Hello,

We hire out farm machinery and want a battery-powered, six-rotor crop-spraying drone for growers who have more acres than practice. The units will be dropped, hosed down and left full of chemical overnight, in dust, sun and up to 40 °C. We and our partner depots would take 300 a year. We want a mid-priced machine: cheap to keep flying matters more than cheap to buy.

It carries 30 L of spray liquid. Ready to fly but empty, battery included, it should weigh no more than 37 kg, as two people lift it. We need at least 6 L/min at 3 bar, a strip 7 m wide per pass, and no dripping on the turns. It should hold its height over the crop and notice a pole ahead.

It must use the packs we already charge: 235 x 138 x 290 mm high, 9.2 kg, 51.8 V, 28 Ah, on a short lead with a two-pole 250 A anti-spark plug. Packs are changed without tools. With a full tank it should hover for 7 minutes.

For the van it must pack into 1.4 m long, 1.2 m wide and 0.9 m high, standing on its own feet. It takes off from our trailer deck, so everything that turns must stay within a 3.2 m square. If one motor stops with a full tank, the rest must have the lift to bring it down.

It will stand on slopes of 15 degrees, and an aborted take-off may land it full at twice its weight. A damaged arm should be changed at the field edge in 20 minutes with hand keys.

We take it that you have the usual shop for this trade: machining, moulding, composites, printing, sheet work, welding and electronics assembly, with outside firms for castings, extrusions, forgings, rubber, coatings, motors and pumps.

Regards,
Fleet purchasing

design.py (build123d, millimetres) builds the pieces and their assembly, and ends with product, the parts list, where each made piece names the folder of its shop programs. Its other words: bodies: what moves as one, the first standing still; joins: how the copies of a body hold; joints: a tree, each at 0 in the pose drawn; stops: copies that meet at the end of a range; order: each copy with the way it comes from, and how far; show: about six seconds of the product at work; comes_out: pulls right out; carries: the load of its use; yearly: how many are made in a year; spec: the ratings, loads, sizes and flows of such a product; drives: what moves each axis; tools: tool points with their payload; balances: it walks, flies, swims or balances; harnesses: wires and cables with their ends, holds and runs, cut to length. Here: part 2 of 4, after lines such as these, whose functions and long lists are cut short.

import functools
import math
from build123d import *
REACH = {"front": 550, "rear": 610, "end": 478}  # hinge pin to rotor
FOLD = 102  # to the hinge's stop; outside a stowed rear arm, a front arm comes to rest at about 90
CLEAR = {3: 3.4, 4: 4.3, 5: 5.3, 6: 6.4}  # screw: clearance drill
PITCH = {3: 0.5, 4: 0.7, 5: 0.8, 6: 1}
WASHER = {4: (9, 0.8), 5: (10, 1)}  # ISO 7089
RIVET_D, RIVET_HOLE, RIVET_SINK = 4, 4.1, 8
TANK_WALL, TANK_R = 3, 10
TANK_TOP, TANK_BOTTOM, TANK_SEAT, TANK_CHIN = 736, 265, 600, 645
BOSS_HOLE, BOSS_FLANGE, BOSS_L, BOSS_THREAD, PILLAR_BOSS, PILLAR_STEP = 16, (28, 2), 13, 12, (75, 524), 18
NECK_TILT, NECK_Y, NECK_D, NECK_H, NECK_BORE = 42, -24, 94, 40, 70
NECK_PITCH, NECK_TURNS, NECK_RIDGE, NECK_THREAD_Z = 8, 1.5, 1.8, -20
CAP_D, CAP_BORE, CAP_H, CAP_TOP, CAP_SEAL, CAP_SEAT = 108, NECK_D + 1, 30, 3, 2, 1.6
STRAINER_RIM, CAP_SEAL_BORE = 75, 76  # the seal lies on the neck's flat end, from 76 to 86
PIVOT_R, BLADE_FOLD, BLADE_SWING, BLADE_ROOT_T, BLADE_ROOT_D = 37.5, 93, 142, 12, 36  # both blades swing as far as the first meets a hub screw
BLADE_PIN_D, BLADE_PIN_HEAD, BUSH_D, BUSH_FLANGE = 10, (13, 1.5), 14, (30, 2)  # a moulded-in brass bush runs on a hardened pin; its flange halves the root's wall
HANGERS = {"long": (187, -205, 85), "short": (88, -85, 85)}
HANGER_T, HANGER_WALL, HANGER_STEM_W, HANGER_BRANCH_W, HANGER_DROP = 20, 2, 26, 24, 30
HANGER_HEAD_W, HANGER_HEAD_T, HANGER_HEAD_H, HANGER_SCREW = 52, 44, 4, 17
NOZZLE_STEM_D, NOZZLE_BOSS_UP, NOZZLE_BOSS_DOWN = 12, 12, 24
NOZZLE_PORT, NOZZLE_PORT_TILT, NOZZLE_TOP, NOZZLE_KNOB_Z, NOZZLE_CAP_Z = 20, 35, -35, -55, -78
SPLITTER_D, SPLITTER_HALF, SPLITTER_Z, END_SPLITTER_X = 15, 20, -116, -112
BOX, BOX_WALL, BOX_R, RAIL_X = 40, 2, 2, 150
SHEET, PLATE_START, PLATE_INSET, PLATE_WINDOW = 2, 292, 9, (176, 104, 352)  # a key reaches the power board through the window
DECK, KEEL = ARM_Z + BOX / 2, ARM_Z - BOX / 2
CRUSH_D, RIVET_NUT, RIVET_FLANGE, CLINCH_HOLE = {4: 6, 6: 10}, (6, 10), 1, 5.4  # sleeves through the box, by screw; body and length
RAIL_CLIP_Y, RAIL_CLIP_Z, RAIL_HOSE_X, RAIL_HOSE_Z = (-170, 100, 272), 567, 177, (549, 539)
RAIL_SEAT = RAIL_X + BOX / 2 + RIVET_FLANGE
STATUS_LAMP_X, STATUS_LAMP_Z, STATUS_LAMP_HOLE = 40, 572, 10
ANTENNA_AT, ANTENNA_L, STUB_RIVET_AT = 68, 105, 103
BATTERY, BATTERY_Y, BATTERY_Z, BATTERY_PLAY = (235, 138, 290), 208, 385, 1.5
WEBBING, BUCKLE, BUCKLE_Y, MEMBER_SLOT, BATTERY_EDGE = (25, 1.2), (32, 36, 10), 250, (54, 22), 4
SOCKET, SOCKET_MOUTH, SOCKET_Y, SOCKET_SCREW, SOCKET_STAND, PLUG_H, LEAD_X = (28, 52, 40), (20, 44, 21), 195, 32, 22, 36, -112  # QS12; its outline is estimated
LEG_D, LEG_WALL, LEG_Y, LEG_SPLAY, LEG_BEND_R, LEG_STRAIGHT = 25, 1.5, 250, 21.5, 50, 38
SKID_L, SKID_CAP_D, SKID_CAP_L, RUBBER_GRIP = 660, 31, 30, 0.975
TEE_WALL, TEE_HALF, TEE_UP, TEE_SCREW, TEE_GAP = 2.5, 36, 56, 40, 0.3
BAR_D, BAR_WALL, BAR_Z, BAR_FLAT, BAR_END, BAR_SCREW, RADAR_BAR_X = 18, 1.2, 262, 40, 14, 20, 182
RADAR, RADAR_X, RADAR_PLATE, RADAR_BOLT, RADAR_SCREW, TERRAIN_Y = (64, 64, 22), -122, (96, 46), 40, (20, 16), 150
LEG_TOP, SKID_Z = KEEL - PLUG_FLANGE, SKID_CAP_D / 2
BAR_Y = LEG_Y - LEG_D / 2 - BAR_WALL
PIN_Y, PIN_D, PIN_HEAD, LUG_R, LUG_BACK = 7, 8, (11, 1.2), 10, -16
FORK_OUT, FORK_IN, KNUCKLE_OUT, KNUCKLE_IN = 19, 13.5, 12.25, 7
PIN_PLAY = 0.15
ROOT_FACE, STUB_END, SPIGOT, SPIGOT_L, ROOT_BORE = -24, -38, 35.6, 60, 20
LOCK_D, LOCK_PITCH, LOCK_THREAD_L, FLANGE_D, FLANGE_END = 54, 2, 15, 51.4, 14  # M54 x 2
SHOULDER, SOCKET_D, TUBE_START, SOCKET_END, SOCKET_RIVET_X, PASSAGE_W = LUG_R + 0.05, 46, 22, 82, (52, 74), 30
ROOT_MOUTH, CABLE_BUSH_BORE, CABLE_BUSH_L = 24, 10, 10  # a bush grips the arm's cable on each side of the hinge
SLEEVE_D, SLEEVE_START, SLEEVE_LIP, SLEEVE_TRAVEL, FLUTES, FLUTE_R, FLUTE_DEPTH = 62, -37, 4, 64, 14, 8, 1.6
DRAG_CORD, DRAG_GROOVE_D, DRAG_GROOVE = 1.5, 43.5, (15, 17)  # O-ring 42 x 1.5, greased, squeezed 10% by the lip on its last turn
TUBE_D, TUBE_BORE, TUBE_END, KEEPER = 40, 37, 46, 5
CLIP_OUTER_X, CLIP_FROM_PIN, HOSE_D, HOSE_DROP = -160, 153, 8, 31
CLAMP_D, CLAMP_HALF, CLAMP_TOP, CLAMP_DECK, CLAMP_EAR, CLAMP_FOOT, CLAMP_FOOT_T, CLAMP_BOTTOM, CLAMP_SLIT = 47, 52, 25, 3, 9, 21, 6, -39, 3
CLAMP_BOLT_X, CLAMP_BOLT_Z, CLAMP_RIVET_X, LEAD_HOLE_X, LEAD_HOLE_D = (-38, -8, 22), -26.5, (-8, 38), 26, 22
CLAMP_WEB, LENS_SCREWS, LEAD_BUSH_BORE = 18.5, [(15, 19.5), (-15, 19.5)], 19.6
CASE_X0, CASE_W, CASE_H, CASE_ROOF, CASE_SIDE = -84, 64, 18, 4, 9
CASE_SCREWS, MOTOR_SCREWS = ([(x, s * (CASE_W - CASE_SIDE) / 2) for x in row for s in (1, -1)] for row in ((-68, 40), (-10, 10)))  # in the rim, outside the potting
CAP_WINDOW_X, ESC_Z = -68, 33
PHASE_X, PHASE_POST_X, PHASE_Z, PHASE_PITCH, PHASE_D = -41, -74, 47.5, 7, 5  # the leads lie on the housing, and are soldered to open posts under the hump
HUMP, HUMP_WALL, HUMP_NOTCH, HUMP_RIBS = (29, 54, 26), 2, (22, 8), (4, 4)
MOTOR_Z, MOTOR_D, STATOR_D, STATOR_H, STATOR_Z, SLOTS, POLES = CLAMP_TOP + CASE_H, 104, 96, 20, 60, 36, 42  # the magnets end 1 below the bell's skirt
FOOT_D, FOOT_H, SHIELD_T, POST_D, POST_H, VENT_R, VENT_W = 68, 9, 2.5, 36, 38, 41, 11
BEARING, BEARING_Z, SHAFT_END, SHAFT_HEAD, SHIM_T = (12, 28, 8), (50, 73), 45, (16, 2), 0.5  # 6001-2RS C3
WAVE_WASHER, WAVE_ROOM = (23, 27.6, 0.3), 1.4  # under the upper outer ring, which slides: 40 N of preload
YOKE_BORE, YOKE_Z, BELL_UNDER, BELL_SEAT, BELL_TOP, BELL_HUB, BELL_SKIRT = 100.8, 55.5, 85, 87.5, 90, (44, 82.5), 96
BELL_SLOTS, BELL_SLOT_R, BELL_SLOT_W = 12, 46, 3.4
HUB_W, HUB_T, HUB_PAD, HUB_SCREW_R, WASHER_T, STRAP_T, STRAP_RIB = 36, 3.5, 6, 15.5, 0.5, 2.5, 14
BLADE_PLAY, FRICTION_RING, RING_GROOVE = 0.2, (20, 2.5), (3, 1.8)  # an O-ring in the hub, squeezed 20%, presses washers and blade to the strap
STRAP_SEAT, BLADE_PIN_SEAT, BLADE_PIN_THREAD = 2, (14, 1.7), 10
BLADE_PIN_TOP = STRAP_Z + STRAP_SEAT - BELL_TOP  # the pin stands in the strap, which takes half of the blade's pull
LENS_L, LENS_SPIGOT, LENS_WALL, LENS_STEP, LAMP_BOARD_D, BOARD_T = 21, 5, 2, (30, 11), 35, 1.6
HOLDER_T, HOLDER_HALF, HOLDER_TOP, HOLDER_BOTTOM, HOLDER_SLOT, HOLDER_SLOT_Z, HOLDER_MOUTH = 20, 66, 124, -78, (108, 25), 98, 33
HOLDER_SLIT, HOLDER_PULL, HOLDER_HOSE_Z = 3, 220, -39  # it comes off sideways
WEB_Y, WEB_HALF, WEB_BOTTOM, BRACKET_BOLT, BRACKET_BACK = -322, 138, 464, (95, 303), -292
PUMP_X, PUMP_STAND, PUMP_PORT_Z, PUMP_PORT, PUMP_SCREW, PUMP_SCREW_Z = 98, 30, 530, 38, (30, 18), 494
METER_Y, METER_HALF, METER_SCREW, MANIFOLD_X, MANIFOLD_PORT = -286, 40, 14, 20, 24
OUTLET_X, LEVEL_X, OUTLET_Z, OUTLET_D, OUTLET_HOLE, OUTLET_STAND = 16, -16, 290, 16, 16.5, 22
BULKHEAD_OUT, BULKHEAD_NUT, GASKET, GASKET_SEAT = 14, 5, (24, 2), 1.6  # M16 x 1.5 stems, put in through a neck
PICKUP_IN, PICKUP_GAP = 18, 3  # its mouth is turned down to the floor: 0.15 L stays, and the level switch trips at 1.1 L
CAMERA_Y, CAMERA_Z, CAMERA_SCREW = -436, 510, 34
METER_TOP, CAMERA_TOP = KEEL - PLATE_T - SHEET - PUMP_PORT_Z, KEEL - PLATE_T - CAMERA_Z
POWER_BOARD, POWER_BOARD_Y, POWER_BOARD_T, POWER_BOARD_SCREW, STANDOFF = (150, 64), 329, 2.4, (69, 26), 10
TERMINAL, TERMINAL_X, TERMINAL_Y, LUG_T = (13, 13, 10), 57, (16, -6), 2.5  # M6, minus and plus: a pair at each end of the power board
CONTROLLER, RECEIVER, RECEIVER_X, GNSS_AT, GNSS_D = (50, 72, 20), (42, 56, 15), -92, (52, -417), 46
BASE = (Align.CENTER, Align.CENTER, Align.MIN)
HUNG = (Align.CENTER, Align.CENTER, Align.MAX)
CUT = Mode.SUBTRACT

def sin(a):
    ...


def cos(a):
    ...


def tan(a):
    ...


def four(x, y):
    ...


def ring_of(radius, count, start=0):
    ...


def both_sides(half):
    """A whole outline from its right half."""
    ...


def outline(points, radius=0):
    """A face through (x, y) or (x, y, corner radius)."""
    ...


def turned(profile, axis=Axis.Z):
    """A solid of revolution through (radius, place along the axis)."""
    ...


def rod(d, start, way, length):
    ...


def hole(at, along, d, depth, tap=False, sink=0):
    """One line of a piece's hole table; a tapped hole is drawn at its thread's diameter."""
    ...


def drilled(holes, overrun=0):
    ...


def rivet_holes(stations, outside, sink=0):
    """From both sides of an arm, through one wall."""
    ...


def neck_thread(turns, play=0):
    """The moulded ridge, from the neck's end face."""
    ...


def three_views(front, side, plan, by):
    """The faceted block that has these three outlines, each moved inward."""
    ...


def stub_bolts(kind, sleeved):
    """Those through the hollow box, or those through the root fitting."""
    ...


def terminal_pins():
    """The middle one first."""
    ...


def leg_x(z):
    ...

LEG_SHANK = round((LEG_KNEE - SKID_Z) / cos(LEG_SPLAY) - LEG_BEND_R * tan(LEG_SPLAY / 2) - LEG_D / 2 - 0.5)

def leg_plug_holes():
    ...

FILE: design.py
def leg_holes():
    across, z = Vector(cos(LEG_SPLAY), 0, sin(LEG_SPLAY)), SKID_Z + TEE_SCREW * cos(LEG_SPLAY)
    tee = hole(Vector(leg_x(z) - RAIL_X, 0, z - LEG_TOP) + across * (LEG_D / 2), -across, CLEAR[4], LEG_D)
    return [*leg_plug_holes(), hole((leg_x(BAR_Z) - RAIL_X, -LEG_D / 2, BAR_Z - LEG_TOP), (0, 1, 0), CLEAR[5], LEG_D), tee]


def make_leg():
    with BuildPart() as part:
        with BuildLine(Plane.XZ):
            Line((0, 0), (0, -LEG_STRAIGHT))
            knee = CenterArc((LEG_BEND_R, -LEG_STRAIGHT), LEG_BEND_R, 180, LEG_SPLAY)
            Line(knee @ 1, knee @ 1 + (knee % 1) * LEG_SHANK)
        with BuildSketch():
            Circle(LEG_D / 2)
            Circle(LEG_D / 2 - LEG_WALL, mode=CUT)
        sweep()
        add(drilled(leg_holes(), 1), mode=CUT)
    return part.part


def skid_holes():
    return [hole((LEG_D / 2, 0, z), (-1, 0, 0), CLEAR[4], LEG_D) for z in (LEG_Y, -LEG_Y)]


def make_skid():
    with BuildPart() as part:
        Cylinder(LEG_D / 2, SKID_L)
        Cylinder(LEG_D / 2 - LEG_WALL, SKID_L, mode=CUT)
        add(drilled(skid_holes(), 1), mode=CUT)
    return part.part


def tee_bores():
    return [rod(LEG_D, (-2 * TEE_HALF, 0, 0), (1, 0, 0), 4 * TEE_HALF), rod(LEG_D - 0.02, (0, 0, 0), (0, 1, 0), 2 * TEE_UP)]


def make_skid_tee_half():
    r = LEG_D / 2 + TEE_WALL
    plan = both_sides([(TEE_HALF, -r - 2), (TEE_HALF, r + 4), (r + 2, TEE_UP - 14), (r + 2, TEE_UP)])
    with BuildPart() as part:
        add([rod(2 * r, (-TEE_HALF - 1, 0, 0), (1, 0, 0), 2 * TEE_HALF + 2), rod(2 * r - 0.2, (0, 0, 0), (0, 1, 0), TEE_UP + 1)])
        Box(3 * TEE_HALF, 2 * TEE_UP, TEE_GAP + 3, align=(Align.CENTER, Align.MIN, Align.MIN))
        extrude(Pos(0, 0, TEE_GAP) * outline(plan), r, taper=1.5, mode=Mode.INTERSECT)
        with Locations((0, 0, r + 1), (0, TEE_SCREW, r + 1)):
            Cone(6, 5.5, 5, align=HUNG)
            Cylinder(CLEAR[4] / 2, 10, mode=CUT)
        add(tee_bores(), mode=CUT)
    return part.part


def flattened_bar(span, holes):
    """A tube along x whose ends are pressed flat, square to y."""
    half, run = span / 2 + BAR_END, 1.2 * BAR_D
    with BuildPart() as part:
        for wall, mode in ((0, Mode.ADD), (BAR_WALL, CUT)):
            sections = []
            for x, thick in ((0, BAR_D - 0.02), (half - BAR_FLAT - run, BAR_D - 0.02), (half - BAR_FLAT, 2 * BAR_WALL + 0.02 * bool(wall))) + ((half, 2 * BAR_WALL),) * (not wall):
                with BuildSketch(Plane.YZ.offset(x), mode=Mode.PRIVATE) as section:
                    SlotOverall(thick + math.pi * (BAR_D - thick) / 2 - 2 * wall, thick - 2 * wall, rotation=90)
                sections.append(section.sketch.face())
            loft(sections, ruled=True, mode=mode)
        mirror(about=Plane.YZ)
        add(drilled(holes, 1), mode=CUT)
    return part.part


def bar_holes(span, radar):
    ends = [hole((s * span / 2, -BAR_WALL, 0), (0, 1, 0), CLEAR[5], 2 * BAR_WALL) for s in (1, -1)]
    return ends + [hole((radar + s * RADAR_BOLT, -BAR_D / 2, 0), (0, 1, 0), CLEAR[4], BAR_D) for s in (1, -1)]


def crossbar_holes():
    flats = [hole((s * (leg_x(BAR_Z) - BAR_SCREW), -BAR_WALL, 0), (0, 1, 0), CLEAR[4], 2 * BAR_WALL) for s in (1, -1)]  # a screw keeps each flat shut
    return bar_holes(2 * leg_x(BAR_Z), RADAR_X) + flats + [hole((RADAR_BAR_X, 0, BAR_D / 2), (0, 0, -1), CLEAR[5], BAR_D)]


def make_crossbar():
    return flattened_bar(2 * leg_x(BAR_Z), crossbar_holes())


def make_radar_bar():
    return flattened_bar(2 * BAR_Y, bar_holes(2 * BAR_Y, TERRAIN_Y))


def radar_plate_flat():
    with BuildSketch() as flat:
        RectangleRounded(*RADAR_PLATE, 6)
        with Locations((RADAR_BOLT, 0), (-RADAR_BOLT, 0)):
            Circle(4.5 / 2, mode=CUT)
        with Locations(*four(*RADAR_SCREW)[::2]):
            Circle(CLEAR[3] / 2, mode=CUT)
    return flat.sketch


def make_radar_plate():
    with BuildPart() as part:
        extrude(radar_plate_flat(), SHEET)
    return part.part


# ---------------------------------------------------------------- fold joint
def fork_outline():
    """A root lug seen along the pin: its end is the open stop, its slanted flank the folded one."""
    corner, heel = PIN_Y + LUG_R * tan(FOLD / 2), ROOT_FACE + 0.5
    return outline([(ROOT_FACE - 6, LUG_BACK), (LUG_R, LUG_BACK), (LUG_R, corner, LUG_R), (heel, corner - (LUG_R - heel) * tan(FOLD - 90), 5.3), (heel, 30), (ROOT_FACE - 6, 30)])


def root_fitting_holes():
    spots = [(STUB_END + x, y) for x, y in stub_bolts("end", False)]  # both ways, for arms that fold sideways or down
    return [hole((x, y, SPIGOT / 2), (0, 0, -1), CLEAR[4], SPIGOT) for x, y in spots] + [hole((x, SPIGOT / 2, y), (0, -1, 0), CLEAR[4], SPIGOT) for x, y in spots]


def root_mouth():
    """The cable's bore is flared toward the hinge."""
    return [(ROOT_MOUTH / 2, LUG_R), (ROOT_MOUTH / 2, ROOT_FACE), (ROOT_BORE / 2, ROOT_FACE - (ROOT_MOUTH - ROOT_BORE))]


def lugs(inner, outer):
    """Two lugs seen along the arm."""
    return [outline([(LUG_BACK, s * inner), (PIN_Y + LUG_R, s * inner), (PIN_Y + LUG_R, s * outer), (LUG_BACK, s * outer)], 1) for s in (1, -1)]


def make_root_fitting():
    r, bore = LOCK_D / 2, ROOT_BORE / 2
    with BuildPart() as part:
        extrude([Plane.YZ.offset(ROOT_FACE) * lug for lug in lugs(FORK_IN, FORK_OUT)], LUG_R - ROOT_FACE)
        extrude(fork_outline(), FORK_OUT, both=True, mode=Mode.INTERSECT)
        add(turned([(0, STUB_END), (r - 1.2, STUB_END), (r, STUB_END + 1.2), (r, ROOT_FACE - 1.2), (r - 1.2, ROOT_FACE), (0, ROOT_FACE)], Axis.X))
        with BuildSketch(Plane.YZ.offset(STUB_END)):
            RectangleRounded(SPIGOT, SPIGOT, 3)
        extrude(amount=-SPIGOT_L)
        chamfer(part.edges().group_by(Axis.X)[0], 0.8)
        add(turned([(0, LUG_R), *root_mouth(), (bore, STUB_END - SPIGOT_L), (0, STUB_END - SPIGOT_L)], Axis.X), mode=CUT)
        with Locations((0, PIN_Y)):
            Cylinder(PIN_D / 2, LOCK_D, mode=CUT)
        add(drilled(root_fitting_holes()), mode=CUT)
    return part.part


def socket_rivet_holes():
    return rivet_holes(SOCKET_RIVET_X, SOCKET_D, RIVET_SINK)  # sunk, as the sleeve slides over them


def tube_fitting_profiles():
    seat = TUBE_D / 2 + 0.08  # bond line
    outside = [(SOCKET_D / 2 - 1, SOCKET_END), (SOCKET_D / 2, SOCKET_END - 1), (SOCKET_D / 2, FLANGE_END), (FLANGE_D / 2 - 0.4, FLANGE_END), (FLANGE_D / 2, FLANGE_END - 0.4), (FLANGE_D / 2, SHOULDER)]
    return outside, [(seat + 0.6, SOCKET_END), (seat, SOCKET_END - 0.6), (seat, TUBE_START), (0, TUBE_START)]


def make_tube_fitting():
    outside, inside = tube_fitting_profiles()
    with BuildPart() as part:
        add(turned([*outside, (0, SHOULDER), *inside[::-1]], Axis.X))
        extrude([Plane.YZ.offset(-LUG_R) * lug for lug in lugs(KNUCKLE_IN, KNUCKLE_OUT)], LUG_R + SHOULDER)
        with BuildSketch(Plane.YZ.offset(SHOULDER)):  # cable passage
            RectangleRounded(PASSAGE_W, 2 * KNUCKLE_IN - 0.6, 5.5)
        extrude(amount=TUBE_START, mode=CUT)
        add(Plane.YZ.offset(DRAG_GROOVE[0]) * make_ring(DRAG_GROOVE_D, FLANGE_D, DRAG_GROOVE[1] - DRAG_GROOVE[0]), mode=CUT)
        with Locations((0, PIN_Y)):
            Cylinder(PIN_D / 2, LOCK_D, mode=CUT)
        add(drilled(socket_rivet_holes()), mode=CUT)
    return part.part


def hinge_pin_profile(stock=0):
    run, press, (head, high) = PIN_D / 2 - PIN_PLAY + stock, PIN_D / 2 + 0.02 + stock, PIN_HEAD
    return [(run - 0.5 - stock, KNUCKLE_IN), (run, KNUCKLE_IN + 0.5 + stock), (run, FORK_IN + 0.1), (press, FORK_IN + 0.5), (press, FORK_OUT), (head / 2, FORK_OUT), (head / 2, FORK_OUT + high)]


def make_hinge_pin():
    with BuildPart() as part:
        add(turned([*hinge_pin_profile(), (2, FORK_OUT + PIN_HEAD[1]), (2, KNUCKLE_IN)]))
    return part.part


def sleeve_section():
    with BuildSketch() as section:
        Circle(SLEEVE_D / 2)
        with PolarLocations(SLEEVE_D / 2 + FLUTE_R - FLUTE_DEPTH, FLUTES):
            Circle(FLUTE_R, mode=CUT)
    return section.sketch


def sleeve_profiles(thread_d):
    start, end, r, bore = SLEEVE_START, FLANGE_END + SLEEVE_LIP, SLEEVE_D / 2, (LOCK_D - LOCK_PITCH) / 2
    inside = [(LOCK_D / 2 + 0.3, start), (thread_d / 2, start + 0.3 + (LOCK_D - thread_d) / 2), (thread_d / 2, start + LOCK_THREAD_L), (bore, start + LOCK_THREAD_L + 1), (bore, FLANGE_END), (SOCKET_D / 2 + 0.6, FLANGE_END), (SOCKET_D / 2 + 0.1, FLANGE_END + 0.9), (SOCKET_D / 2 + 0.1, end)]
    return [(r - 4, end), (r + 0.5, end - 6)], inside


def make_lock_sleeve():
    nose, inside = sleeve_profiles(LOCK_D)
    with BuildPart() as part:
        extrude(Plane.YZ.offset(SLEEVE_START) * sleeve_section(), FLANGE_END + SLEEVE_LIP - SLEEVE_START)
        add(turned([*inside, *nose, (nose[-1][0], SLEEVE_START)], Axis.X), mode=Mode.INTERSECT)
    return part.part


def arm_tube(kind):
    with BuildPart() as part:
        with BuildSketch(Plane.YZ.offset(TUBE_START)):
            Circle(TUBE_D / 2)
            Circle(TUBE_BORE / 2, mode=CUT)
        extrude(amount=REACH[kind] + TUBE_END - TUBE_START)
        pod = Rot(90 * (kind == "end"), 0, 0) * Pos(REACH[kind], 0, 0)  # one jig drills both ends, which clocks the rotor
        add(drilled(rivet_holes(SOCKET_RIVET_X, SOCKET_D)) + [pod * h for h in drilled(clamp_rivet_holes())], mode=CUT)
        with BuildSketch(Plane(pod)):  # notched for the leads
            with Locations((TUBE_END, 0)):
                SlotCenterToCenter(2 * (TUBE_END - LEAD_HOLE_X), LEAD_HOLE_D + 1)
        extrude(amount=TUBE_D, mode=CUT)
    return part.part


# ---------------------------------------------------------------- pod, motor and hub
def clamp_section():
    """The extruded profile; a web still closes its slit."""
    deck, foot = CLAMP_TOP - CLAMP_DECK, CLAMP_BOTTOM + CLAMP_FOOT_T
    with BuildSketch() as section:
        Circle(CLAMP_D / 2)
        add(outline(both_sides([(CASE_W / 2, CLAMP_TOP, 0.5), (CASE_W / 2, deck, 1), (CLAMP_WEB, deck, 2), (CLAMP_WEB, 10, 0)])))
        add(outline(both_sides([(CLAMP_EAR, -15, 0), (CLAMP_EAR, foot, 1), (CLAMP_FOOT, foot, 1), (CLAMP_FOOT, CLAMP_BOTTOM, 1)])))
        Circle(TUBE_D / 2, mode=CUT)
        Rectangle(CLAMP_SLIT, -CLAMP_BOTTOM - 4, align=(Align.CENTER, Align.MAX), mode=CUT)
    return section.sketch


def clamp_bolt_holes():
    ear = CLAMP_EAR - CLAMP_SLIT / 2
    return [h for x in CLAMP_BOLT_X for h in (hole((x, -CLAMP_EAR, CLAMP_BOLT_Z), (0, 1, 0), CLEAR[4], ear), hole((x, CLAMP_EAR, CLAMP_BOLT_Z), (0, -1, 0), 4, ear, tap=True))]


def clamp_deck_holes():
    holes = [hole((x, y, CLAMP_TOP), (0, 0, -1), CLEAR[d], CLAMP_DECK) for d, spots in ((3, CASE_SCREWS), (4, MOTOR_SCREWS)) for x, y in spots]
    return holes + [hole((LEAD_HOLE_X, 0, CLAMP_TOP), (0, 0, -1), LEAD_HOLE_D, 10)]


def clamp_end_holes():
    return [hole((CLAMP_HALF, y, z), (-1, 0, 0), 3, 8, tap=True) for y, z in LENS_SCREWS]


def clamp_rivet_holes():
    return rivet_holes(CLAMP_RIVET_X, CLAMP_D)


def make_pod_clamp():
    with BuildPart() as part:
        extrude(Plane.YZ.offset(CASE_X0) * clamp_section(), CLAMP_HALF - CASE_X0)
        with Locations((-CLAMP_HALF, 0, CLAMP_TOP - CLAMP_DECK)):  # inboard, only the deck is left
            Box(100, 100, 100, align=(Align.MAX, Align.CENTER, Align.MAX), mode=CUT)
        with Locations(*[(s * (HANGER_HEAD_W / 2 + 25), 0, CLAMP_BOTTOM + CLAMP_FOOT_T + 1) for s in (1, -1)]):  # the feet are as long as the hanger's head
            Box(50, 100, 10, align=HUNG, mode=CUT)
        Box(3 * CLAMP_HALF, CLAMP_SLIT, 50, align=HUNG, mode=CUT)
        with Locations(*[(x, y, CLAMP_BOTTOM) for x, y in four(HANGER_SCREW, HANGER_SCREW)]):
            Cylinder(3 / 2, CLAMP_FOOT_T, align=BASE, mode=CUT)
        add(drilled(clamp_bolt_holes() + clamp_deck_holes() + clamp_end_holes()) + drilled(clamp_rivet_holes(), 1), mode=CUT)
        add([rod(h["d"] - PITCH[3], h["at"], h["along"], h["depth"] + 4 * PITCH[3]) for h in clamp_end_holes()], mode=CUT)  # room under the tap
    return part.part


def housing_outlines():
    """Outside, pocket, and the window for capacitors and phase posts."""
    middle, half = (CASE_X0 + CLAMP_HALF) / 2, (CLAMP_HALF - CASE_X0) / 2
    return (Pos(middle, 0) * outline(four(half, CASE_W / 2), 4), Pos(middle, 0) * outline(four(half - 3, CASE_W / 2 - CASE_SIDE), 6.5),
            Pos(CAP_WINDOW_X, 0) * outline(four(11, 22.5), 5))


def make_controller_housing():
    outside, pocket, window = housing_outlines()
    with BuildPart() as part:
        extrude(outside, CASE_H)
        chamfer(part.edges().group_by(Axis.Z)[-1], 0.8)
        extrude(pocket, CASE_H - CASE_ROOF, mode=CUT)
        extrude(window, CASE_H, mode=CUT)
        with Locations(*MOTOR_SCREWS):
            Cylinder(CLEAR[4] / 2, CASE_H, align=BASE, mode=CUT)
        with Locations(*CASE_SCREWS):
            Cylinder(3 / 2, 9, align=BASE, mode=CUT)
    return part.part


def hump_form(wall):
    long, wide, high = HUMP
    section = both_sides([(wide / 2, -wall), (wide / 2 - 1, high - 10), (wide / 2 - 10, high)])
    side = both_sides([(long / 2, -wall), (long / 2 - 1, high - 5), (long / 2 - 7, high + 1)])
    with BuildPart() as form:
        add(three_views(side, section, four(long, wide), wall))
        if not wall:
            with BuildSketch(Plane.XY.offset(high)):  # ribs
                with GridLocations(HUMP_RIBS[1], 0, HUMP_RIBS[0], 1):
                    Rectangle(1.6, wide - 22)
            extrude(amount=1.2, taper=10)
    return form.part


def hump_notch():
    wide, high = HUMP_NOTCH
    return Solid.extrude(Plane.YZ * outline(both_sides([(wide / 2 + 0.5, 0, 0), (wide / 2, high, 2)])), (HUMP[0], 0, 0))


def make_capacitor_cover():
    with BuildPart() as part:
        add(hump_form(0))
        add([hump_form(HUMP_WALL), hump_notch()], mode=CUT)
    return part.part


def motor_base_profiles():
    """Outside and bore from the post's end, then outside and bore from the foot."""
    post, rim, seat, shield = POST_D / 2, MOTOR_D / 2, BEARING[1] / 2 + 0.015, FOOT_H + SHIELD_T  # seats 28 F7
    low, high, ledge = BEARING_Z[0] + BEARING[2] - MOTOR_Z, BEARING_Z[1] - WAVE_ROOM - MOTOR_Z, STATOR_Z - MOTOR_Z
    return ([(post - 0.6, POST_H), (post, POST_H - 0.6), (post, ledge), (post + 3, ledge), (post + 3, shield), (rim, shield), (rim, FOOT_H + 0.5)],
            [(seat + 0.4, POST_H), (seat, POST_H - 0.4), (seat, high), (seat - 1.5, high), (seat - 1.5, low)],
            [(FOOT_D / 2 - 0.5, 0), (FOOT_D / 2, 0.5), (FOOT_D / 2, FOOT_H), (rim - 0.5, FOOT_H), (rim, FOOT_H + 0.5)],
            [(seat + 0.6, 0), (seat, 0.6), (seat, low), (seat - 1.5, low)])


def arc_slots(radius, width, count, arc):
    with BuildSketch() as slots:
        with BuildLine(mode=Mode.PRIVATE):
            middle = CenterArc((0, 0), radius, -arc / 2, arc)
        with PolarLocations(0, count):
            SlotArc(middle, width)
    return slots.sketch


def base_vents():
    return arc_slots(VENT_R, VENT_W, 6, 32)


def make_motor_base():
    post, top_bore, foot, foot_bore = motor_base_profiles()
    with BuildPart() as part:
        add(turned([*post, *foot[-2::-1], *foot_bore, *top_bore[-2::-1]]))
        extrude(base_vents(), POST_H, mode=CUT)
        with Locations(*MOTOR_SCREWS):
            Cylinder(4 / 2, FOOT_H + SHIELD_T, align=BASE, mode=CUT)
    return part.part


def shaft_profile(stock=0):
    r, (head, high) = BEARING[0] / 2 + 0.005 + stock, SHAFT_HEAD  # seats 12 m5
    return [(r - 0.6 - stock, SHAFT_END), (r, SHAFT_END + 0.6 + stock), (r, MOTOR_Z + POST_H), (r + 0.02, MOTOR_Z + POST_H + 0.5), (r + 0.02, BELL_TOP - 0.4), (r + 0.42 - stock, BELL_TOP), (head / 2 - 0.03, BELL_TOP), (head / 2 - 0.03, BELL_TOP + high)]


def make_motor_shaft():
    with BuildPart() as part:
        add(turned([(0, SHAFT_END), *shaft_profile(), (0, BELL_TOP + SHAFT_HEAD[1])]))
        top = BEARING_Z[0] - SHIM_T  # DIN 471 groove, 11.5 x 1.1
        add(turned([(11.5 / 2, top - 1.1), (8, top - 1.1), (8, top), (11.5 / 2, top)]), mode=CUT)
    return part.part


def bell_profiles():
    """The skirt that the yoke is bonded on, then the top's edge."""
    foot, spigot, rim = MOTOR_Z + POST_H, YOKE_BORE / 2 - 0.02, MOTOR_D / 2
    return [(spigot - 0.4, foot), (spigot, foot + 0.4), (spigot, BELL_SEAT), (rim, BELL_SEAT), (rim, BELL_SEAT + 1)], [(rim - 2, BELL_TOP), (rim, BELL_SEAT + 1)]


def bell_recesses():
    """Inside the skirt, round the boss and round the hub: diameter and ceiling."""
    return [(16.8, BELL_HUB[1]), (BELL_HUB[0], BELL_UNDER)]


def bell_vents():
    return arc_slots(BELL_SLOT_R, BELL_SLOT_W, BELL_SLOTS, 20)


def make_motor_bell():
    under, top = bell_profiles()
    bore = BEARING[0] / 2
    with BuildPart() as part:
        add(turned([(bore, under[0][1]), *under, top[0], (bore + 0.5, BELL_TOP), (bore, BELL_TOP - 0.5)]))
        add([make_ring(island, BELL_SKIRT, ceiling) for island, ceiling in bell_recesses()], mode=CUT)
        extrude(bell_vents(), BELL_TOP, mode=CUT)
        with Locations(*ring_of(HUB_SCREW_R, 4, 45)):
            Cylinder(4 / 2, BELL_TOP, align=BASE, mode=CUT)
    return part.part


def make_rotor_yoke():
    r = YOKE_BORE / 2
    with BuildPart() as part:
        add(turned([(r, YOKE_Z), (MOTOR_D / 2, YOKE_Z), (MOTOR_D / 2, BELL_SEAT), (r + 0.5, BELL_SEAT), (r, BELL_SEAT - 0.5)]))
    return part.part


def make_propeller_hub():
    with BuildPart() as part:
        with BuildSketch():
            SlotCenterToCenter(2 * PIVOT_R, HUB_W)
            Circle(SHAFT_HEAD[0] / 2, mode=CUT)
            with Locations(*ring_of(HUB_SCREW_R, 4, 45)):
                Circle(CLEAR[4] / 2, mode=CUT)
        extrude(amount=HUB_T)
        with Locations((PIVOT_R, 0), (-PIVOT_R, 0)):
            Cylinder(BLADE_ROOT_D / 2 - 1, HUB_PAD, align=BASE)
            Cylinder(BLADE_PIN_D / 2, HUB_PAD, align=BASE, mode=CUT)
            Cylinder(BLADE_PIN_SEAT[0] / 2, BLADE_PIN_SEAT[1], align=BASE, mode=CUT)
            wide, deep = RING_GROOVE
            add(Pos(0, 0, HUB_PAD - deep) * make_ring(sum(FRICTION_RING) - wide, sum(FRICTION_RING) + wide, deep), mode=CUT)
    return part.part


def blade_pin_profile(stock=0):
    run, press, (head, high), seat = BLADE_PIN_D / 2 - 0.02 + stock, BLADE_PIN_D / 2 + 0.015 + stock, BLADE_PIN_HEAD, BLADE_PIN_SEAT[1]
    return [(run - 0.3 - stock, BLADE_PIN_TOP), (run, BLADE_PIN_TOP - 0.3 - stock), (run, HUB_PAD), (press, HUB_PAD - 0.4), (press, seat), (head / 2, seat), (head / 2, seat - high)]


def make_blade_pin():
    with BuildPart() as part:
        add(turned([(0, BLADE_PIN_TOP), *blade_pin_profile(), (0, blade_pin_profile()[-1][1])]))
        with Locations((0, 0, BLADE_PIN_TOP)):
            Cylinder(5 / 2, BLADE_PIN_THREAD, align=HUNG, mode=CUT)
    return part.part


def strap_outline():
    with BuildSketch() as plan:
        SlotCenterToCenter(2 * PIVOT_R, BLADE_ROOT_D - 2)
        with Locations(*[(x, y + math.copysign(4, y)) for x, y in ring_of(HUB_SCREW_R, 4, 45)]):  # the key reaches the hub screws
            SlotCenterToCenter(8, 8, rotation=90, mode=CUT)
    return plan.sketch


def make_hub_strap():
    with BuildPart() as part:
        extrude(strap_outline(), STRAP_T)
        with BuildSketch():
            SlotCenterToCenter(2 * PIVOT_R, STRAP_RIB)
        extrude(amount=2 * STRAP_T)
        with Locations((PIVOT_R, 0), (-PIVOT_R, 0)):
            Cylinder(CLEAR[5] / 2, 20, mode=CUT)
            Cylinder(BLADE_PIN_D / 2, STRAP_SEAT, align=BASE, mode=CUT)
    return part.part


def lens_room():
    r, board, nose, step = TUBE_D / 2 - LENS_WALL, LAMP_BOARD_D / 2, LENS_STEP[0] / 2 - LENS_WALL, LENS_STEP[1]
    return Solid.revolve(Plane.XZ * outline([(0, -LENS_SPIGOT), (r, -LENS_SPIGOT), (board + 0.2, 0), (board - 0.8, 0), (board - 1.1, step - LENS_WALL, 1),
                                             (nose, step - LENS_WALL, 2), (nose - 0.5, LENS_L - LENS_WALL, 4), (0, LENS_L - LENS_WALL)]), 360, Axis.Z)


def make_lamp_lens():
    r, nose, step = TUBE_D / 2, LENS_STEP[0] / 2, LENS_STEP[1]
    with BuildPart() as part:
        revolve(Plane.XZ * outline([(0, -LENS_SPIGOT), (r - 0.32, -LENS_SPIGOT), (r - 0.2, 0), (r, LENS_WALL), (r - 1, step, 2.5), (nose, step, 0.6), (nose - 0.5, LENS_L, 6), (0, LENS_L)]), Axis.Z)
        with BuildSketch():
            Circle(CLAMP_D / 2)
            with Locations((0, -CLAMP_D / 2)):  # closes the clamp's slit
                RectangleRounded(2 * CLAMP_EAR, 18, 4)
            with Locations(*LENS_SCREWS):
                Circle(4.5)
                Circle(CLEAR[3] / 2, mode=CUT)
        extrude(amount=LENS_WALL)
        add(lens_room(), mode=CUT)
    return part.part


def holder_flat():
    with BuildSketch() as flat:
        add(outline(both_sides([(HOLDER_HALF, HOLDER_TOP, 18), (HOLDER_HALF, 30, 30), (46, -36, 20), (20, HOLDER_BOTTOM, 10)])))
        with Locations((0, HOLDER_SLOT_Z)):
            RectangleRounded(*HOLDER_SLOT, 4, mode=CUT)
        Circle(RUBBER_GRIP * TUBE_D / 2, mode=CUT)
        add(outline([(0, HOLDER_MOUTH / 2), (80, HOLDER_MOUTH / 2 + 2), (80, -HOLDER_MOUTH / 2 - 2), (0, -HOLDER_MOUTH / 2)]), mode=CUT)
        for z, width in ((HOLDER_SLOT_Z, HOLDER_SLIT), (HOLDER_HOSE_Z, HOSE_D + 3)):
            with Locations((HOLDER_HALF, z)):
                SlotCenterToCenter(2 * HOLDER_HALF, width, mode=CUT)
    return flat.sketch


def make_blade_holder():
    with BuildPart() as part:
        extrude(holder_flat(), HOLDER_T)
    return part.part


# ---------------------------------------------------------------- bought parts
def make_cap_screw(d, length):
    head, key = {3: (5.5, 2.5), 4: (7, 3), 5: (8.5, 4), 6: (10, 5)}[d]
    with BuildPart() as part:
        add(turned([(0, -length), (0.38 * d, -length), (d / 2, 0.12 * d - length), (d / 2, 0), (head / 2, 0), (head / 2, 0.9 * d), (0.45 * head, d), (0, d)]))
        with BuildSketch(Plane.XY.offset(d)):
            RegularPolygon(key / 2, 6, major_radius=False)
        extrude(amount=-0.55 * d, mode=CUT)
    return part.part


def make_lock_nut(d):
    flats, hexagon, high = {4: (7, 3.2, 5), 5: (8, 4.7, 6.2)}[d]
    with BuildPart() as part:
        with BuildSketch():
            RegularPolygon(flats / 2, 6, major_radius=False)
        extrude(amount=hexagon)
        with Locations((0, 0, hexagon)):
            Cone(0.47 * flats, 0.4 * flats, high - hexagon, align=BASE)
        Cylinder(d / 2, 3 * high, mode=CUT)
    return part.part


def make_ring(bore, outside, high):
    with BuildPart() as part:
        Cylinder(outside / 2, high, align=BASE)
        Cylinder(bore / 2, high, align=BASE, mode=CUT)
    return part.part


def make_bearing_ring(outer):
    bore, outside, wide = BEARING
    seat, land, crest = (outside / 2, 8.85, 7.58) if outer else (bore / 2, 8.55, 7.55)
    with BuildPart() as part:
        add(turned([(seat, 0), (land, 0), (land, wide / 2 + crest - land), (crest, wide / 2), (land, wide / 2 - crest + land), (land, wide), (seat, wide)]))
    return part.part


def make_o_ring(bore, cord):
    with BuildPart() as part:
        Torus((bore + cord) / 2, cord / 2)
    return part.part


def make_lead_bush():
    r, bore = LEAD_HOLE_D / 2 / RUBBER_GRIP, LEAD_BUSH_BORE / 2
    with BuildPart() as part:
        add(turned([(bore, -8), (r - 0.6, -8), (r, -6), (r, 0), (r + 2, 0), (r + 2, 1), (bore, 1)]))
    return part.part


def make_clinch_nut():
    with BuildPart() as part:
        add(turned([(2, -0.9), (2.7, -0.9), (2.7, 0), (3.95, 0), (3.95, 2), (2, 2)]))
    return part.part


def make_circlip():
    with BuildPart() as part:  # DIN 471, 12 x 1
        with BuildSketch():
            with Locations((0, 0.36)):
                Circle(7.2)
            with Locations((3.35, -6), (-3.35, -6)):
                RectangleRounded(3.4, 5, 1)
            Circle(11.5 / 2, mode=CUT)
            Rectangle(3.3, 12, align=(Align.CENTER, Align.MAX), mode=CUT)
            with Locations((3.35, -6.8), (-3.35, -6.8)):
                Circle(0.85, mode=CUT)
        extrude(amount=1)
    return part.part


def make_sleeve_keeper():
    with BuildPart() as part:
        add(make_ring(RUBBER_GRIP * TUBE_D, TUBE_D + 2 * KEEPER, KEEPER))
        chamfer(part.edges().group_by(Axis.Z)[-1].sort_by(SortBy.RADIUS)[-1], KEEPER - 1)
    return part.part


def make_washer(d):
    return make_ring(CLEAR[d], *WASHER[d])


def make_wave_washer():
    bore, outside, thick = WAVE_WASHER
    wave = (WAVE_ROOM + 0.2 - thick) / 2
    rims = [Edge.make_spline([(d / 2 * cos(a), d / 2 * sin(a), wave * (1 + cos(3 * a))) for a in range(0, 360, 15)], periodic=True) for d in (bore, outside)]
    with BuildPart() as part:
        extrude(Face.make_surface_from_curves(*rims), thick, dir=(0, 0, 1))
    return part.part


def make_blind_rivet(grip, sunk=False):
    """As set, with its mandrel."""
    r, sink = RIVET_HOLE / 2, RIVET_SINK / 2
    head = [(0, -1), (1.2, -1), (1.2, -0.35), (sink - 0.35, -0.35), (r, r - sink)] if sunk else [(0, 0.8), (1.2, 0.8), (1.2, 1.7), (2.8, 1.35), (4.2, 0.6), (4.2, 0), (r, 0)]
    with BuildPart() as part:
        add(turned([*head, (r, -grip), (2.9, -grip - 1), (2.9, -grip - 2), (1.8, -grip - RIVET_D), (0, -grip - RIVET_D)]))
    return part.part


def make_cable_bush(seat):
    r, bore = seat / 2 + 0.25, CABLE_BUSH_BORE / 2
    with BuildPart() as part:
        add(turned([(r - 1, -CABLE_BUSH_L / 2), (r, -3), (r, 3), (r - 1, CABLE_BUSH_L / 2), (bore + 2, CABLE_BUSH_L / 2), (bore, 2), (bore, -2), (bore + 2, -CABLE_BUSH_L / 2)], Axis.X))
    return part.part


def make_power_terminal():
    with BuildPart() as part:
        Box(*TERMINAL, align=BASE)
        with Locations((0, 0, TERMINAL[2])):
            Cylinder(6 / 2, TERMINAL[2] - 1, align=HUNG, mode=CUT)
        with Locations(*terminal_pins()):
            Box(1, 1, POWER_BOARD_T + 1, align=HUNG)
    return part.part


def make_rivet_nut():
    body, length = RIVET_NUT
    with BuildPart() as part:
        Cylinder(body / 2, length, align=HUNG)
        Cylinder(body / 2 + 1.5, RIVET_FLANGE, align=BASE)
        Cylinder(4 / 2, 2 * length, mode=CUT)
    return part.part


def make_tank_boss():
    (flange, high), r = BOSS_FLANGE, BOSS_HOLE / 2 - 0.05
    with BuildPart() as part:
        add(turned([(0, -BOSS_L), (r - 1, -BOSS_L), (r, -TANK_WALL), (r, 0), (flange / 2, 0), (flange / 2 - 1, high), (5 / 2, high), (5 / 2, high - BOSS_THREAD), (0, high - BOSS_THREAD)]))
    return part.part


def make_grommet(panel_hole, bore, panel=SHEET):
    r, lip, barb = panel_hole / 2, panel_hole / 2 + 1.2, panel_hole / 2 + 0.7
    with BuildPart() as part:
        inside = [(bore / 2 + 1, panel + 2), (bore / 2, panel), (bore / 2, 0), (bore / 2 + 0.5, -2)] if bore else [(0, panel + 2), (0, panel), (r - 3, panel), (r - 3, -2)]
        add(turned([(r - 0.3, -2), (barb, -0.6), (barb, 0), (r, 0), (r, panel), (lip, panel), (lip, panel + 2), *inside]))
    return part.part

def make_stator():
    with BuildPart() as part:
        with BuildSketch():
            Circle(35)
            with PolarLocations(27, 6):
                Circle(4.5, mode=CUT)
            with PolarLocations(STATOR_D / 2 - 1, SLOTS):  # pole shoes
                Rectangle(1.8, 6.2)
            Circle(POST_D / 2 + 0.02, mode=CUT)
        extrude(amount=STATOR_H)
        with BuildSketch(Plane.XY.offset(-3)):  # coils
            with PolarLocations(40.5, SLOTS):
                Rectangle(11.6, 5.4)
        extrude(amount=STATOR_H + 6)
        with Locations((PHASE_X, 0)):  # the windings' ends, sleeved and turned down
            Box(PHASE_D, 2 * PHASE_PITCH + PHASE_D, STATOR_Z - PHASE_Z + PHASE_D / 2, align=HUNG)
    return part.part


def make_magnet_ring():
    r = YOKE_BORE / 2 - 0.03
    with BuildPart() as part:
        with BuildSketch():
            Circle(r)
            Circle(STATOR_D / 2 + 0.45, mode=CUT)
            with PolarLocations(STATOR_D / 2 + 0.5, POLES):
                Rectangle(2.6, 1.2, mode=CUT)
        extrude(amount=STATOR_H)
    return part.part


def make_speed_controller():
    roof = MOTOR_Z - CASE_ROOF - ESC_Z
    with BuildPart() as part:
        with BuildSketch():
            with Locations(((CASE_X0 + CLAMP_HALF) / 2, 0)):
                RectangleRounded(126, 43, 6)
        extrude(amount=BOARD_T)
        with Locations((6, 0, 0)):  # heat spreader over the transistors
            Box(76, 21, roof, align=BASE)
        with Locations(*[(CAP_WINDOW_X + 4.5, y) for y in (16, -16)]):  # bus capacitors
            Cylinder(6, 24, align=BASE)
        with Locations(*[(PHASE_POST_X, k * PHASE_PITCH) for k in (-1, 0, 1)]):  # phase posts
            Box(PHASE_D, PHASE_D - 1, PHASE_Z + PHASE_D / 2 - ESC_Z, align=BASE)
        with Locations((-22, 0, 0)):
            with GridLocations(10, 24, 6, 2):
                Box(7, 10, 2.3, align=HUNG)
    return part.part


def socket_mouth(at, way, d, depth=3):
    return rod(d, Vector(at) + Vector(way), -Vector(way), depth + 1)


def push_in(start, way, length, d):
    """One leg of a push-in fitting, with its release collar."""
    return Plane(start, z_dir=way) * turned([(0, 0), (d / 2 - 1, 0), (d / 2, 3), (d / 2, length - 4), (d / 2 - 2, length - 3.5), (d / 2 - 2, length - 1.5), (d / 2, length - 1.5), (d / 2, length), (0, length)])


NOZZLE_ELBOW, NOZZLE_WAY = Vector(0, 0, NOZZLE_BOSS_UP + 7), Vector(cos(NOZZLE_PORT_TILT), 0, sin(NOZZLE_PORT_TILT))


def make_nozzle_stem():
    r, up = NOZZLE_STEM_D / 2, NOZZLE_BOSS_UP
    with BuildPart() as part:
        add(turned([(0, NOZZLE_TOP - 8), (r, NOZZLE_TOP - 8), (r, up), (8.5, up), (8.5, up + 11), (6, up + 14), (0, up + 14)]))
        add(push_in(NOZZLE_ELBOW, NOZZLE_WAY, NOZZLE_PORT, 14))
        add([rod(5, NOZZLE_ELBOW + Vector(0, 0, 3), (0, 0, -1), 80), rod(4.6, NOZZLE_ELBOW, NOZZLE_WAY, 30)], mode=CUT)
    return part.part


def make_nozzle_nut():
    with BuildPart() as part:
        with BuildSketch():
            RegularPolygon(7.5, 6, major_radius=False)
            Circle(NOZZLE_STEM_D / 2, mode=CUT)
        extrude(amount=-NOZZLE_BOSS_DOWN - NOZZLE_TOP)
    return part.part


def make_nozzle_body():
    top, cap = NOZZLE_TOP, NOZZLE_CAP_Z
    with BuildPart() as part:
        add(turned([(0, top), (9, top), (10, top - 8), (10, cap + 10), (14, cap + 6), (14, cap), (9, cap), (9, cap - 9), (0, cap - 9)]))
        with Locations((0, 0, NOZZLE_KNOB_Z)):  # anti-drip valve
            add(turned([(0, 0), (8.5, 0), (8.5, -14), (13, -16), (13, -34), (9, -35), (8, -42), (0, -42)], Axis.X))
        with BuildSketch(Plane.YZ.offset(-18)):
            with Locations((0, NOZZLE_KNOB_Z)):
                with PolarLocations(13.5, 8):
                    Rectangle(4, 3.5)
        extrude(amount=-15)
        add([rod(NOZZLE_STEM_D, (0, 0, top), (0, 0, -1), 10), rod(5, (0, 0, top), (0, 0, -1), 80)], mode=CUT)
    return part.part


def make_nozzle_cap():
    with BuildPart() as part:
        add(turned([(9, 0), (14, 0), (14, -13), (10, -20), (5.5, -21), (5.5, -27), (3, -32), (0.5, -32), (0.5, -28), (2.5, -26), (2.5, -10), (9, -10)]))
        with BuildSketch():
            with PolarLocations(15, 2):
                RectangleRounded(5, 4, 1)
        extrude(amount=-13)
        extrude(Plane.YZ * outline([(0, -29.5), (1, -33), (-1, -33)]), 6, both=True, mode=CUT)  # the fan's slit
    return part.part


def make_hose_splitter():
    d, half = SPLITTER_D, SPLITTER_HALF
    with BuildPart() as part:
        with BuildSketch(Plane.XY.offset(-4)):
            SlotCenterToCenter(d + 0.4, d - 0.6)
        extrude(amount=8)
        add([push_in((0, 0, 0), (0, 0, 1), half, d), *[push_in((s * (d / 2 + 0.2), 0, 0), (0, 0, -1), half, d) for s in (1, -1)]])
        Box(d + 6, 5.4, 4, mode=CUT)
        add([rod(5, (0, 0, 0), (0, 0, 1), half), *[rod(5, (s * (d / 2 + 0.2), 0, 0), (0, 0, -1), half) for s in (1, -1)]], mode=CUT)
    return part.part


def strap_round(circles):
    """A cable tie drawn tight round (x, y, radius) circles that follow each other anticlockwise."""
    loops = []
    for grow in (1.2, 0):
        turns = []
        for (x0, y0, r0), (x1, y1, r1) in zip(circles, [*circles[1:], circles[0]]):
            turns.append(math.degrees(math.atan2(y1 - y0, x1 - x0) - math.acos((r0 - r1) / math.hypot(x1 - x0, y1 - y0))))
        arcs = []
        for k, (x, y, r) in enumerate(circles):
            span = (turns[k] - turns[k - 1]) % 360
            arcs.append([Vector(x + (r + grow) * cos(a), y + (r + grow) * sin(a)) for a in (turns[k - 1], turns[k - 1] + span / 2, turns[k])])
        loops.append(Wire([e for arc, following in zip(arcs, [*arcs[1:], arcs[0]]) for e in (Edge.make_three_point_arc(*arc), Edge.make_line(arc[2], following[0]))]))
    with BuildPart() as part:
        extrude(Face(loops[0], [loops[1]]), 2.4, both=True)
    return part.part


def stem_half_width(z):
    """Of the long hanger, at this height in the pod's frame."""
    foot = CLAMP_BOTTOM - HANGERS["long"][0] + HANGER_BRANCH_W / 2
    return HANGER_STEM_W / 2 + 3 * (z - foot) / (CLAMP_BOTTOM + 20 - foot)


SPLITTER_X = -stem_half_width(SPLITTER_Z + SPLITTER_HALF) - SPLITTER_D / 2


def make_stem_tie():
    x, y = stem_half_width(SPLITTER_Z + 12.4) - 6, HANGER_T / 2 - 6
    return strap_round([(x, -y, 6), (x, y, 6), (-x, y, 6), (SPLITTER_X, 0, SPLITTER_D / 2), (-x, -y, 6)])


def make_tube_tie():
    return strap_round([(0, 0, TUBE_D / 2), (0, -(TUBE_D + SPLITTER_D) / 2, SPLITTER_D / 2)])


def make_arm_clip():
    with BuildPart() as part:
        with BuildSketch():
            Circle(TUBE_D / 2 + 1.5)
            with Locations((0, -HOSE_DROP + 3)):
                RectangleRounded(HOSE_D + 5, 20, 5)
            Circle(TUBE_D / 2, mode=CUT)
            with Locations((0, -HOSE_DROP)):
                Circle(HOSE_D / 2, mode=CUT)
        extrude(amount=4.5, both=True)
    return part.part


def make_rail_clip():
    out, eyes = RAIL_HOSE_X - RAIL_SEAT, [z - RAIL_CLIP_Z for z in RAIL_HOSE_Z]
    with BuildPart() as part:
        with BuildSketch(Plane.XZ):
            with Locations((0, 6)):
                Rectangle(SHEET, 6 - eyes[1], align=(Align.MIN, Align.MAX))
            with Locations(*[(out, z) for z in eyes]):
                Circle(HOSE_D / 2 + 1.6)
                Circle(HOSE_D / 2, mode=CUT)
        extrude(amount=5, both=True)
        add(rod(CLEAR[4], (0, 0, 0), (1, 0, 0), SHEET), mode=CUT)
    return part.part


def make_fill_cap():
    r, bore, skirt = CAP_D / 2 - 2, CAP_BORE / 2, CAP_TOP - CAP_H
    with BuildPart() as part:
        add(turned([(0, 0), (bore, 0), (bore, skirt), (r + 2, skirt), (r + 2, skirt + 3), (r, skirt + 4), (r, CAP_TOP - 1.5), (r - 1.5, CAP_TOP), (0, CAP_TOP)]))
        add(Pos(0, 0, NECK_PITCH / 8 - CAP_SEAT) * Rot(0, 0, 45) * neck_thread(NECK_TURNS + 1.5, play=0.7), mode=CUT)
        with BuildSketch(Plane.XY.offset(skirt + 3)):
            with PolarLocations(r - 0.2, 18):
                Circle(2)
        extrude(amount=CAP_H - 5)
        with Locations((-24, 0, CAP_TOP)):  # vent valve
            Cylinder(5, 1.5, align=BASE)
            Cylinder(1, 20, mode=CUT)
    return part.part


def make_fill_strainer():
    r = NECK_BORE / 2
    with BuildPart() as part:
        add(turned([(0, -62), (r - 10, -62), (r, -4), (r, 0), (STRAINER_RIM / 2, 0), (STRAINER_RIM / 2, 1), (r - 1, 1), (r - 1, -4), (r - 11, -61), (0, -61)]))
        with GridLocations(8, 0, 5, 1):
            Box(3, 30, 130, mode=CUT)
    return part.part


def bulkhead_stem():
    """From the tank's outer face; the flange is inside."""
    r, seat = OUTLET_D / 2, -TANK_WALL - GASKET_SEAT
    return turned([(0, seat - 3), (GASKET[0] / 2, seat - 3), (GASKET[0] / 2, seat), (r, seat), (r, BULKHEAD_OUT - 1), (r - 1, BULKHEAD_OUT), (0, BULKHEAD_OUT)])


def make_tank_pickup():
    drop = OUTLET_Z - TANK_BOTTOM - TANK_WALL - PICKUP_GAP
    with BuildPart() as part:
        add([bulkhead_stem(), rod(13, (0, 0, 0), (0, 0, -1), PICKUP_IN), rod(14, (0, -drop, -PICKUP_IN), (0, 1, 0), drop + 8)])
        add([rod(9, (0, 0, BULKHEAD_OUT), (0, 0, -1), BULKHEAD_OUT + PICKUP_IN), rod(10, (0, -drop, -PICKUP_IN), (0, 1, 0), drop + 5)], mode=CUT)
    return part.part


def make_bulkhead_nut():
    with BuildPart() as part:
        with BuildSketch():
            RegularPolygon(10, 6, major_radius=False, rotation=30)
            Circle(OUTLET_D / 2, mode=CUT)
        extrude(amount=BULKHEAD_NUT)
    return part.part


def elbow_body():
    """Screws onto a bulkhead stem, against its nut."""
    floor = BULKHEAD_OUT + 1
    return turned([(0, floor), (OUTLET_D / 2, floor), (OUTLET_D / 2, BULKHEAD_NUT), (10, BULKHEAD_NUT), (10, OUTLET_STAND + 10.5), (0, OUTLET_STAND + 10.5)])


def make_tank_outlet():
    with BuildPart() as part:
        add([elbow_body(), push_in((0, 0, OUTLET_STAND), (0, 1, 0), 30, 19)])
        add([rod(OUTLET_D, (0, 0, 0), (0, 0, 1), BULKHEAD_OUT + 1), rod(9, (0, 0, OUTLET_STAND + 5), (0, 0, -1), OUTLET_STAND), rod(8, (0, 0, OUTLET_STAND), (0, 1, 0), 31)], mode=CUT)
    return part.part


def make_level_switch():
    with BuildPart() as part:
        add([bulkhead_stem(), turned([(0, -PICKUP_IN), (6, 6 - PICKUP_IN), (6, 0), (0, 0)])])
    return part.part


def make_level_switch_plug():
    with BuildPart() as part:
        add([elbow_body(), rod(13, (0, 0, OUTLET_STAND), (0, 1, 0), 24)])
    return part.part


def make_pump():
    """From the middle of its foot, which faces +y; the head is up."""
    port = PUMP_PORT_Z - PUMP_SCREW_Z
    with BuildPart() as part:
        with BuildSketch(Plane.XZ):
            RectangleRounded(74, 50, 5)
        extrude(amount=11)
        with BuildSketch(Plane.XY.offset(-8)):
            with Locations((0, -PUMP_STAND)):
                RectangleRounded(58, 54, 10)
        extrude(amount=port + 22)
        with BuildSketch(Plane.XY.offset(14)):  # the diaphragm's flange
            with Locations((0, -PUMP_STAND)):
                RectangleRounded(64, 58, 8)
        extrude(amount=7)
        with Locations((0, -PUMP_STAND, -8)):  # finned motor
            Cylinder(24, 46, align=HUNG)
            with PolarLocations(25, 12, 15):
                Box(5, 2.4, 40, align=HUNG)
        add(rod(20, (-PUMP_PORT, -PUMP_STAND, port), (1, 0, 0), 2 * PUMP_PORT))
        add([rod(12, (s * PUMP_PORT, -PUMP_STAND, port), (-s, 0, 0), 15) for s in (1, -1)] + [rod(8, (-PUMP_PORT, -PUMP_STAND, port), (1, 0, 0), 2 * PUMP_PORT)], mode=CUT)
        add([rod(4, (x, 0, z), (0, -1, 0), 10) for x, z in four(*PUMP_SCREW)], mode=CUT)
    return part.part


SUCTION_HALF, SUCTION_PORT = PUMP_X - PUMP_PORT, 26


def make_suction_tee():
    with BuildPart() as part:
        add([rod(12, (-SUCTION_HALF - 14, 0, 0), (1, 0, 0), 2 * SUCTION_HALF + 28), rod(21, (-20, 0, 0), (1, 0, 0), 40), push_in((0, 0, 0), (0, 1, 0), SUCTION_PORT, 19)])
        add([rod(8.4, (-100, 0, 0), (1, 0, 0), 200), rod(8, (0, 0, 0), (0, 1, 0), 40), rod(12, (0, SUCTION_PORT, 0), (0, -1, 0), 15)], mode=CUT)
    return part.part


def manifold_ports(side):
    """Where the hoses to the front side arm, the rear side arm and the nose or tail arm start, from the pump's outlet, and their ways."""
    x = side * MANIFOLD_X
    third = ((x, 0, -16), (0, 1, 0)) if side > 0 else ((x, 0, -16), (0, -1, 0))
    return [(Vector(start), Vector(way)) for start, way in (((x, 0, 0), (side, 0, 0)), ((x, 0, 0), (0, 1, 0)), third)]


def manifold(side):
    with BuildPart() as part:
        add([rod(12, (-side * 14, 0, 0), (side, 0, 0), 14 + MANIFOLD_X), rod(20, (side * MANIFOLD_X, 0, 11), (0, 0, -1), 38)])
        add([push_in(start, way, MANIFOLD_PORT, SPLITTER_D) for start, way in manifold_ports(side)])
        add([rod(8, (-side * 14, 0, 0), (side, 0, 0), 14 + MANIFOLD_X), rod(10, (side * MANIFOLD_X, 0, 7), (0, 0, -1), 30)], mode=CUT)
        add([rod(5, start, way, MANIFOLD_PORT + 1) for start, way in manifold_ports(side)], mode=CUT)
    return part.part


def make_flow_meter():
    top = METER_TOP
    with BuildPart() as part:
        add(turned([(0, -13), (16, -13), (19, -10), (19, top), (0, top)]))
        with PolarLocations(20, 4, 45):
            Cylinder(3.5, 18)
        stem = METER_Y - WEB_Y + PUMP_STAND - SUCTION_PORT + 14  # plugs into the suction tee
        add([push_in((0, 0, 0), (0, 1, 0), METER_HALF, 19), rod(12, (0, 0, 0), (0, -1, 0), stem)])
        add([rod(8, (0, -stem, 0), (0, 1, 0), stem + METER_HALF), *[rod(3, (s * METER_SCREW, 0, top), (0, 0, -1), 8) for s in (1, -1)]], mode=CUT)
    return part.part


def make_camera():
    top = CAMERA_TOP
    with BuildPart() as part:
        with BuildSketch(Plane.XZ):
            SlotOverall(104, 30)
            with Locations((CAMERA_SCREW, 0), (-CAMERA_SCREW, 0)):  # the stub's nuts are reached between its two posts
                Rectangle(14, top, align=(Align.CENTER, Align.MIN))
        extrude(amount=12, both=True)
        add(rod(22, (0, -12, 0), (0, -1, 0), 7))
        add([socket_mouth((x, y, 0), (0, -1, 0), d, 2) for x, y, d in ((0, -19, 14), (37, -12, 20), (-37, -12, 20))], mode=CUT)  # lens and two lamps
        add([rod(4, (s * CAMERA_SCREW, 0, top), (0, 0, -1), 9.5) for s in (1, -1)], mode=CUT)
    return part.part


def unit_case(size, radius, edge=1.5):
    """A bought unit's case, with a shallow panel in its lid."""
    with BuildPart() as part:
        with BuildSketch():
            RectangleRounded(*size[:2], radius)
        extrude(amount=size[2])
        chamfer(part.edges().group_by(Axis.Z)[-1], edge)
        with BuildSketch(Plane.XY.offset(size[2])):
            RectangleRounded(size[0] - 7, size[1] - 7, 3)
        extrude(amount=-1, mode=CUT)
    return part.part


def make_radar():
    with BuildPart() as part:
        add(unit_case(RADAR, 6))
        with Locations(*four(*RADAR_SCREW)[::2]):
            Cylinder(3 / 2, 8, align=BASE, mode=CUT)
    return part.part


def make_radome():
    with BuildPart() as part:
        with BuildSketch(Plane.XY.offset(RADAR[2] - 1)):
            RectangleRounded(RADAR[0] - 7, RADAR[1] - 7, 3)
        extrude(amount=1.5)
    return part.part


# JST GH sockets: the side they face (x, y), their place along it, their pins
CONTROLLER_PORTS = {"hub": (1, 0, -4, 5), "nose": (1, 0, 22, 6), "radio": (-1, 0, -4, 5), "tail": (-1, 0, 22, 6), "gnss": (0, -1, 12, 6), "compass": (-1, 0, -24, 4),
                    "pump 1": (0, 1, 16.5, 2), "meter": (0, 1, 5.5, 3), "level": (0, 1, -5.5, 3), "pump 2": (0, 1, -16.5, 2)}
RECEIVER_PORTS = {"controller": (1, 0, -4, 5), "video": (0, 1, 10, 2)}


def port(size, spot):
    """The mouth of a socket in a case's side, its way out and its row."""
    x, y, along, _ = spot
    return Vector(x * size[0] / 2 + abs(y) * along, y * size[1] / 2 + abs(x) * along, 9), Vector(x, y, 0), Vector(abs(y), abs(x), 0)


def socketed_case(size, ports):
    with BuildPart() as part:
        add(unit_case(size, 4))
        for spot in ports.values():
            at, out, row = port(size, spot)
            extrude(Plane(at, x_dir=row, z_dir=out) * outline(four(1.25 * spot[3] / 2 + 1, 2.3)), -3, mode=CUT)
    return part.part


def make_gnss_receiver():
    with BuildPart() as part:
        Cylinder(GNSS_D / 2, 15, align=BASE)
        fillet(part.edges().sort_by(Axis.Z)[-1], 5)
    return part.part


def make_status_lamp():
    with BuildPart() as part:
        Box(20, 12, 22, align=BASE)
        add(rod(8, (0, 6, STATUS_LAMP_Z - KEEL), (0, 1, 0), 3))
    return part.part


def make_antenna():
    with BuildPart() as part:
        add(turned([(0, 13), (2, 13), (2, 0), (5.5, 0), (5.5, -22), (4.5, -26), (3.8, 2 - ANTENNA_L), (2, -ANTENNA_L), (0, -ANTENNA_L)]))
    return part.part


def make_battery():
    long, wide, high = BATTERY
    with BuildPart() as part:
        with BuildSketch():
            RectangleRounded(long, wide, 6)
        extrude(amount=high)
        chamfer(part.edges().filter_by(Plane.XY), BATTERY_EDGE)
        for s in (1, -1):  # side panels
            extrude(Plane((0, s * wide / 2, high / 2 - 12), x_dir=(1, 0, 0), z_dir=(0, s, 0)) * outline(four(long / 2 - 28, high / 2 - 36), 8), -1.5, mode=CUT)
            extrude(Plane((s * long / 2, 0, high / 2 - 12), x_dir=(0, 1, 0), z_dir=(s, 0, 0)) * outline(four(wide / 2 - 28, high / 2 - 36), 8), -1.5, mode=CUT)
        handle = both_sides([(74, high - 1, 0), (42, high + 34, 50)])
        extrude(Plane.XZ * (outline(handle) - Pos(0, -6) * outline(handle)), 13, both=True)
        with Locations((LEAD_X, SOCKET_Y - BATTERY_Y, high)):  # where the lead comes out
            Box(24, 32, 22, align=(Align.MIN, Align.CENTER, Align.MIN))
    return part.part
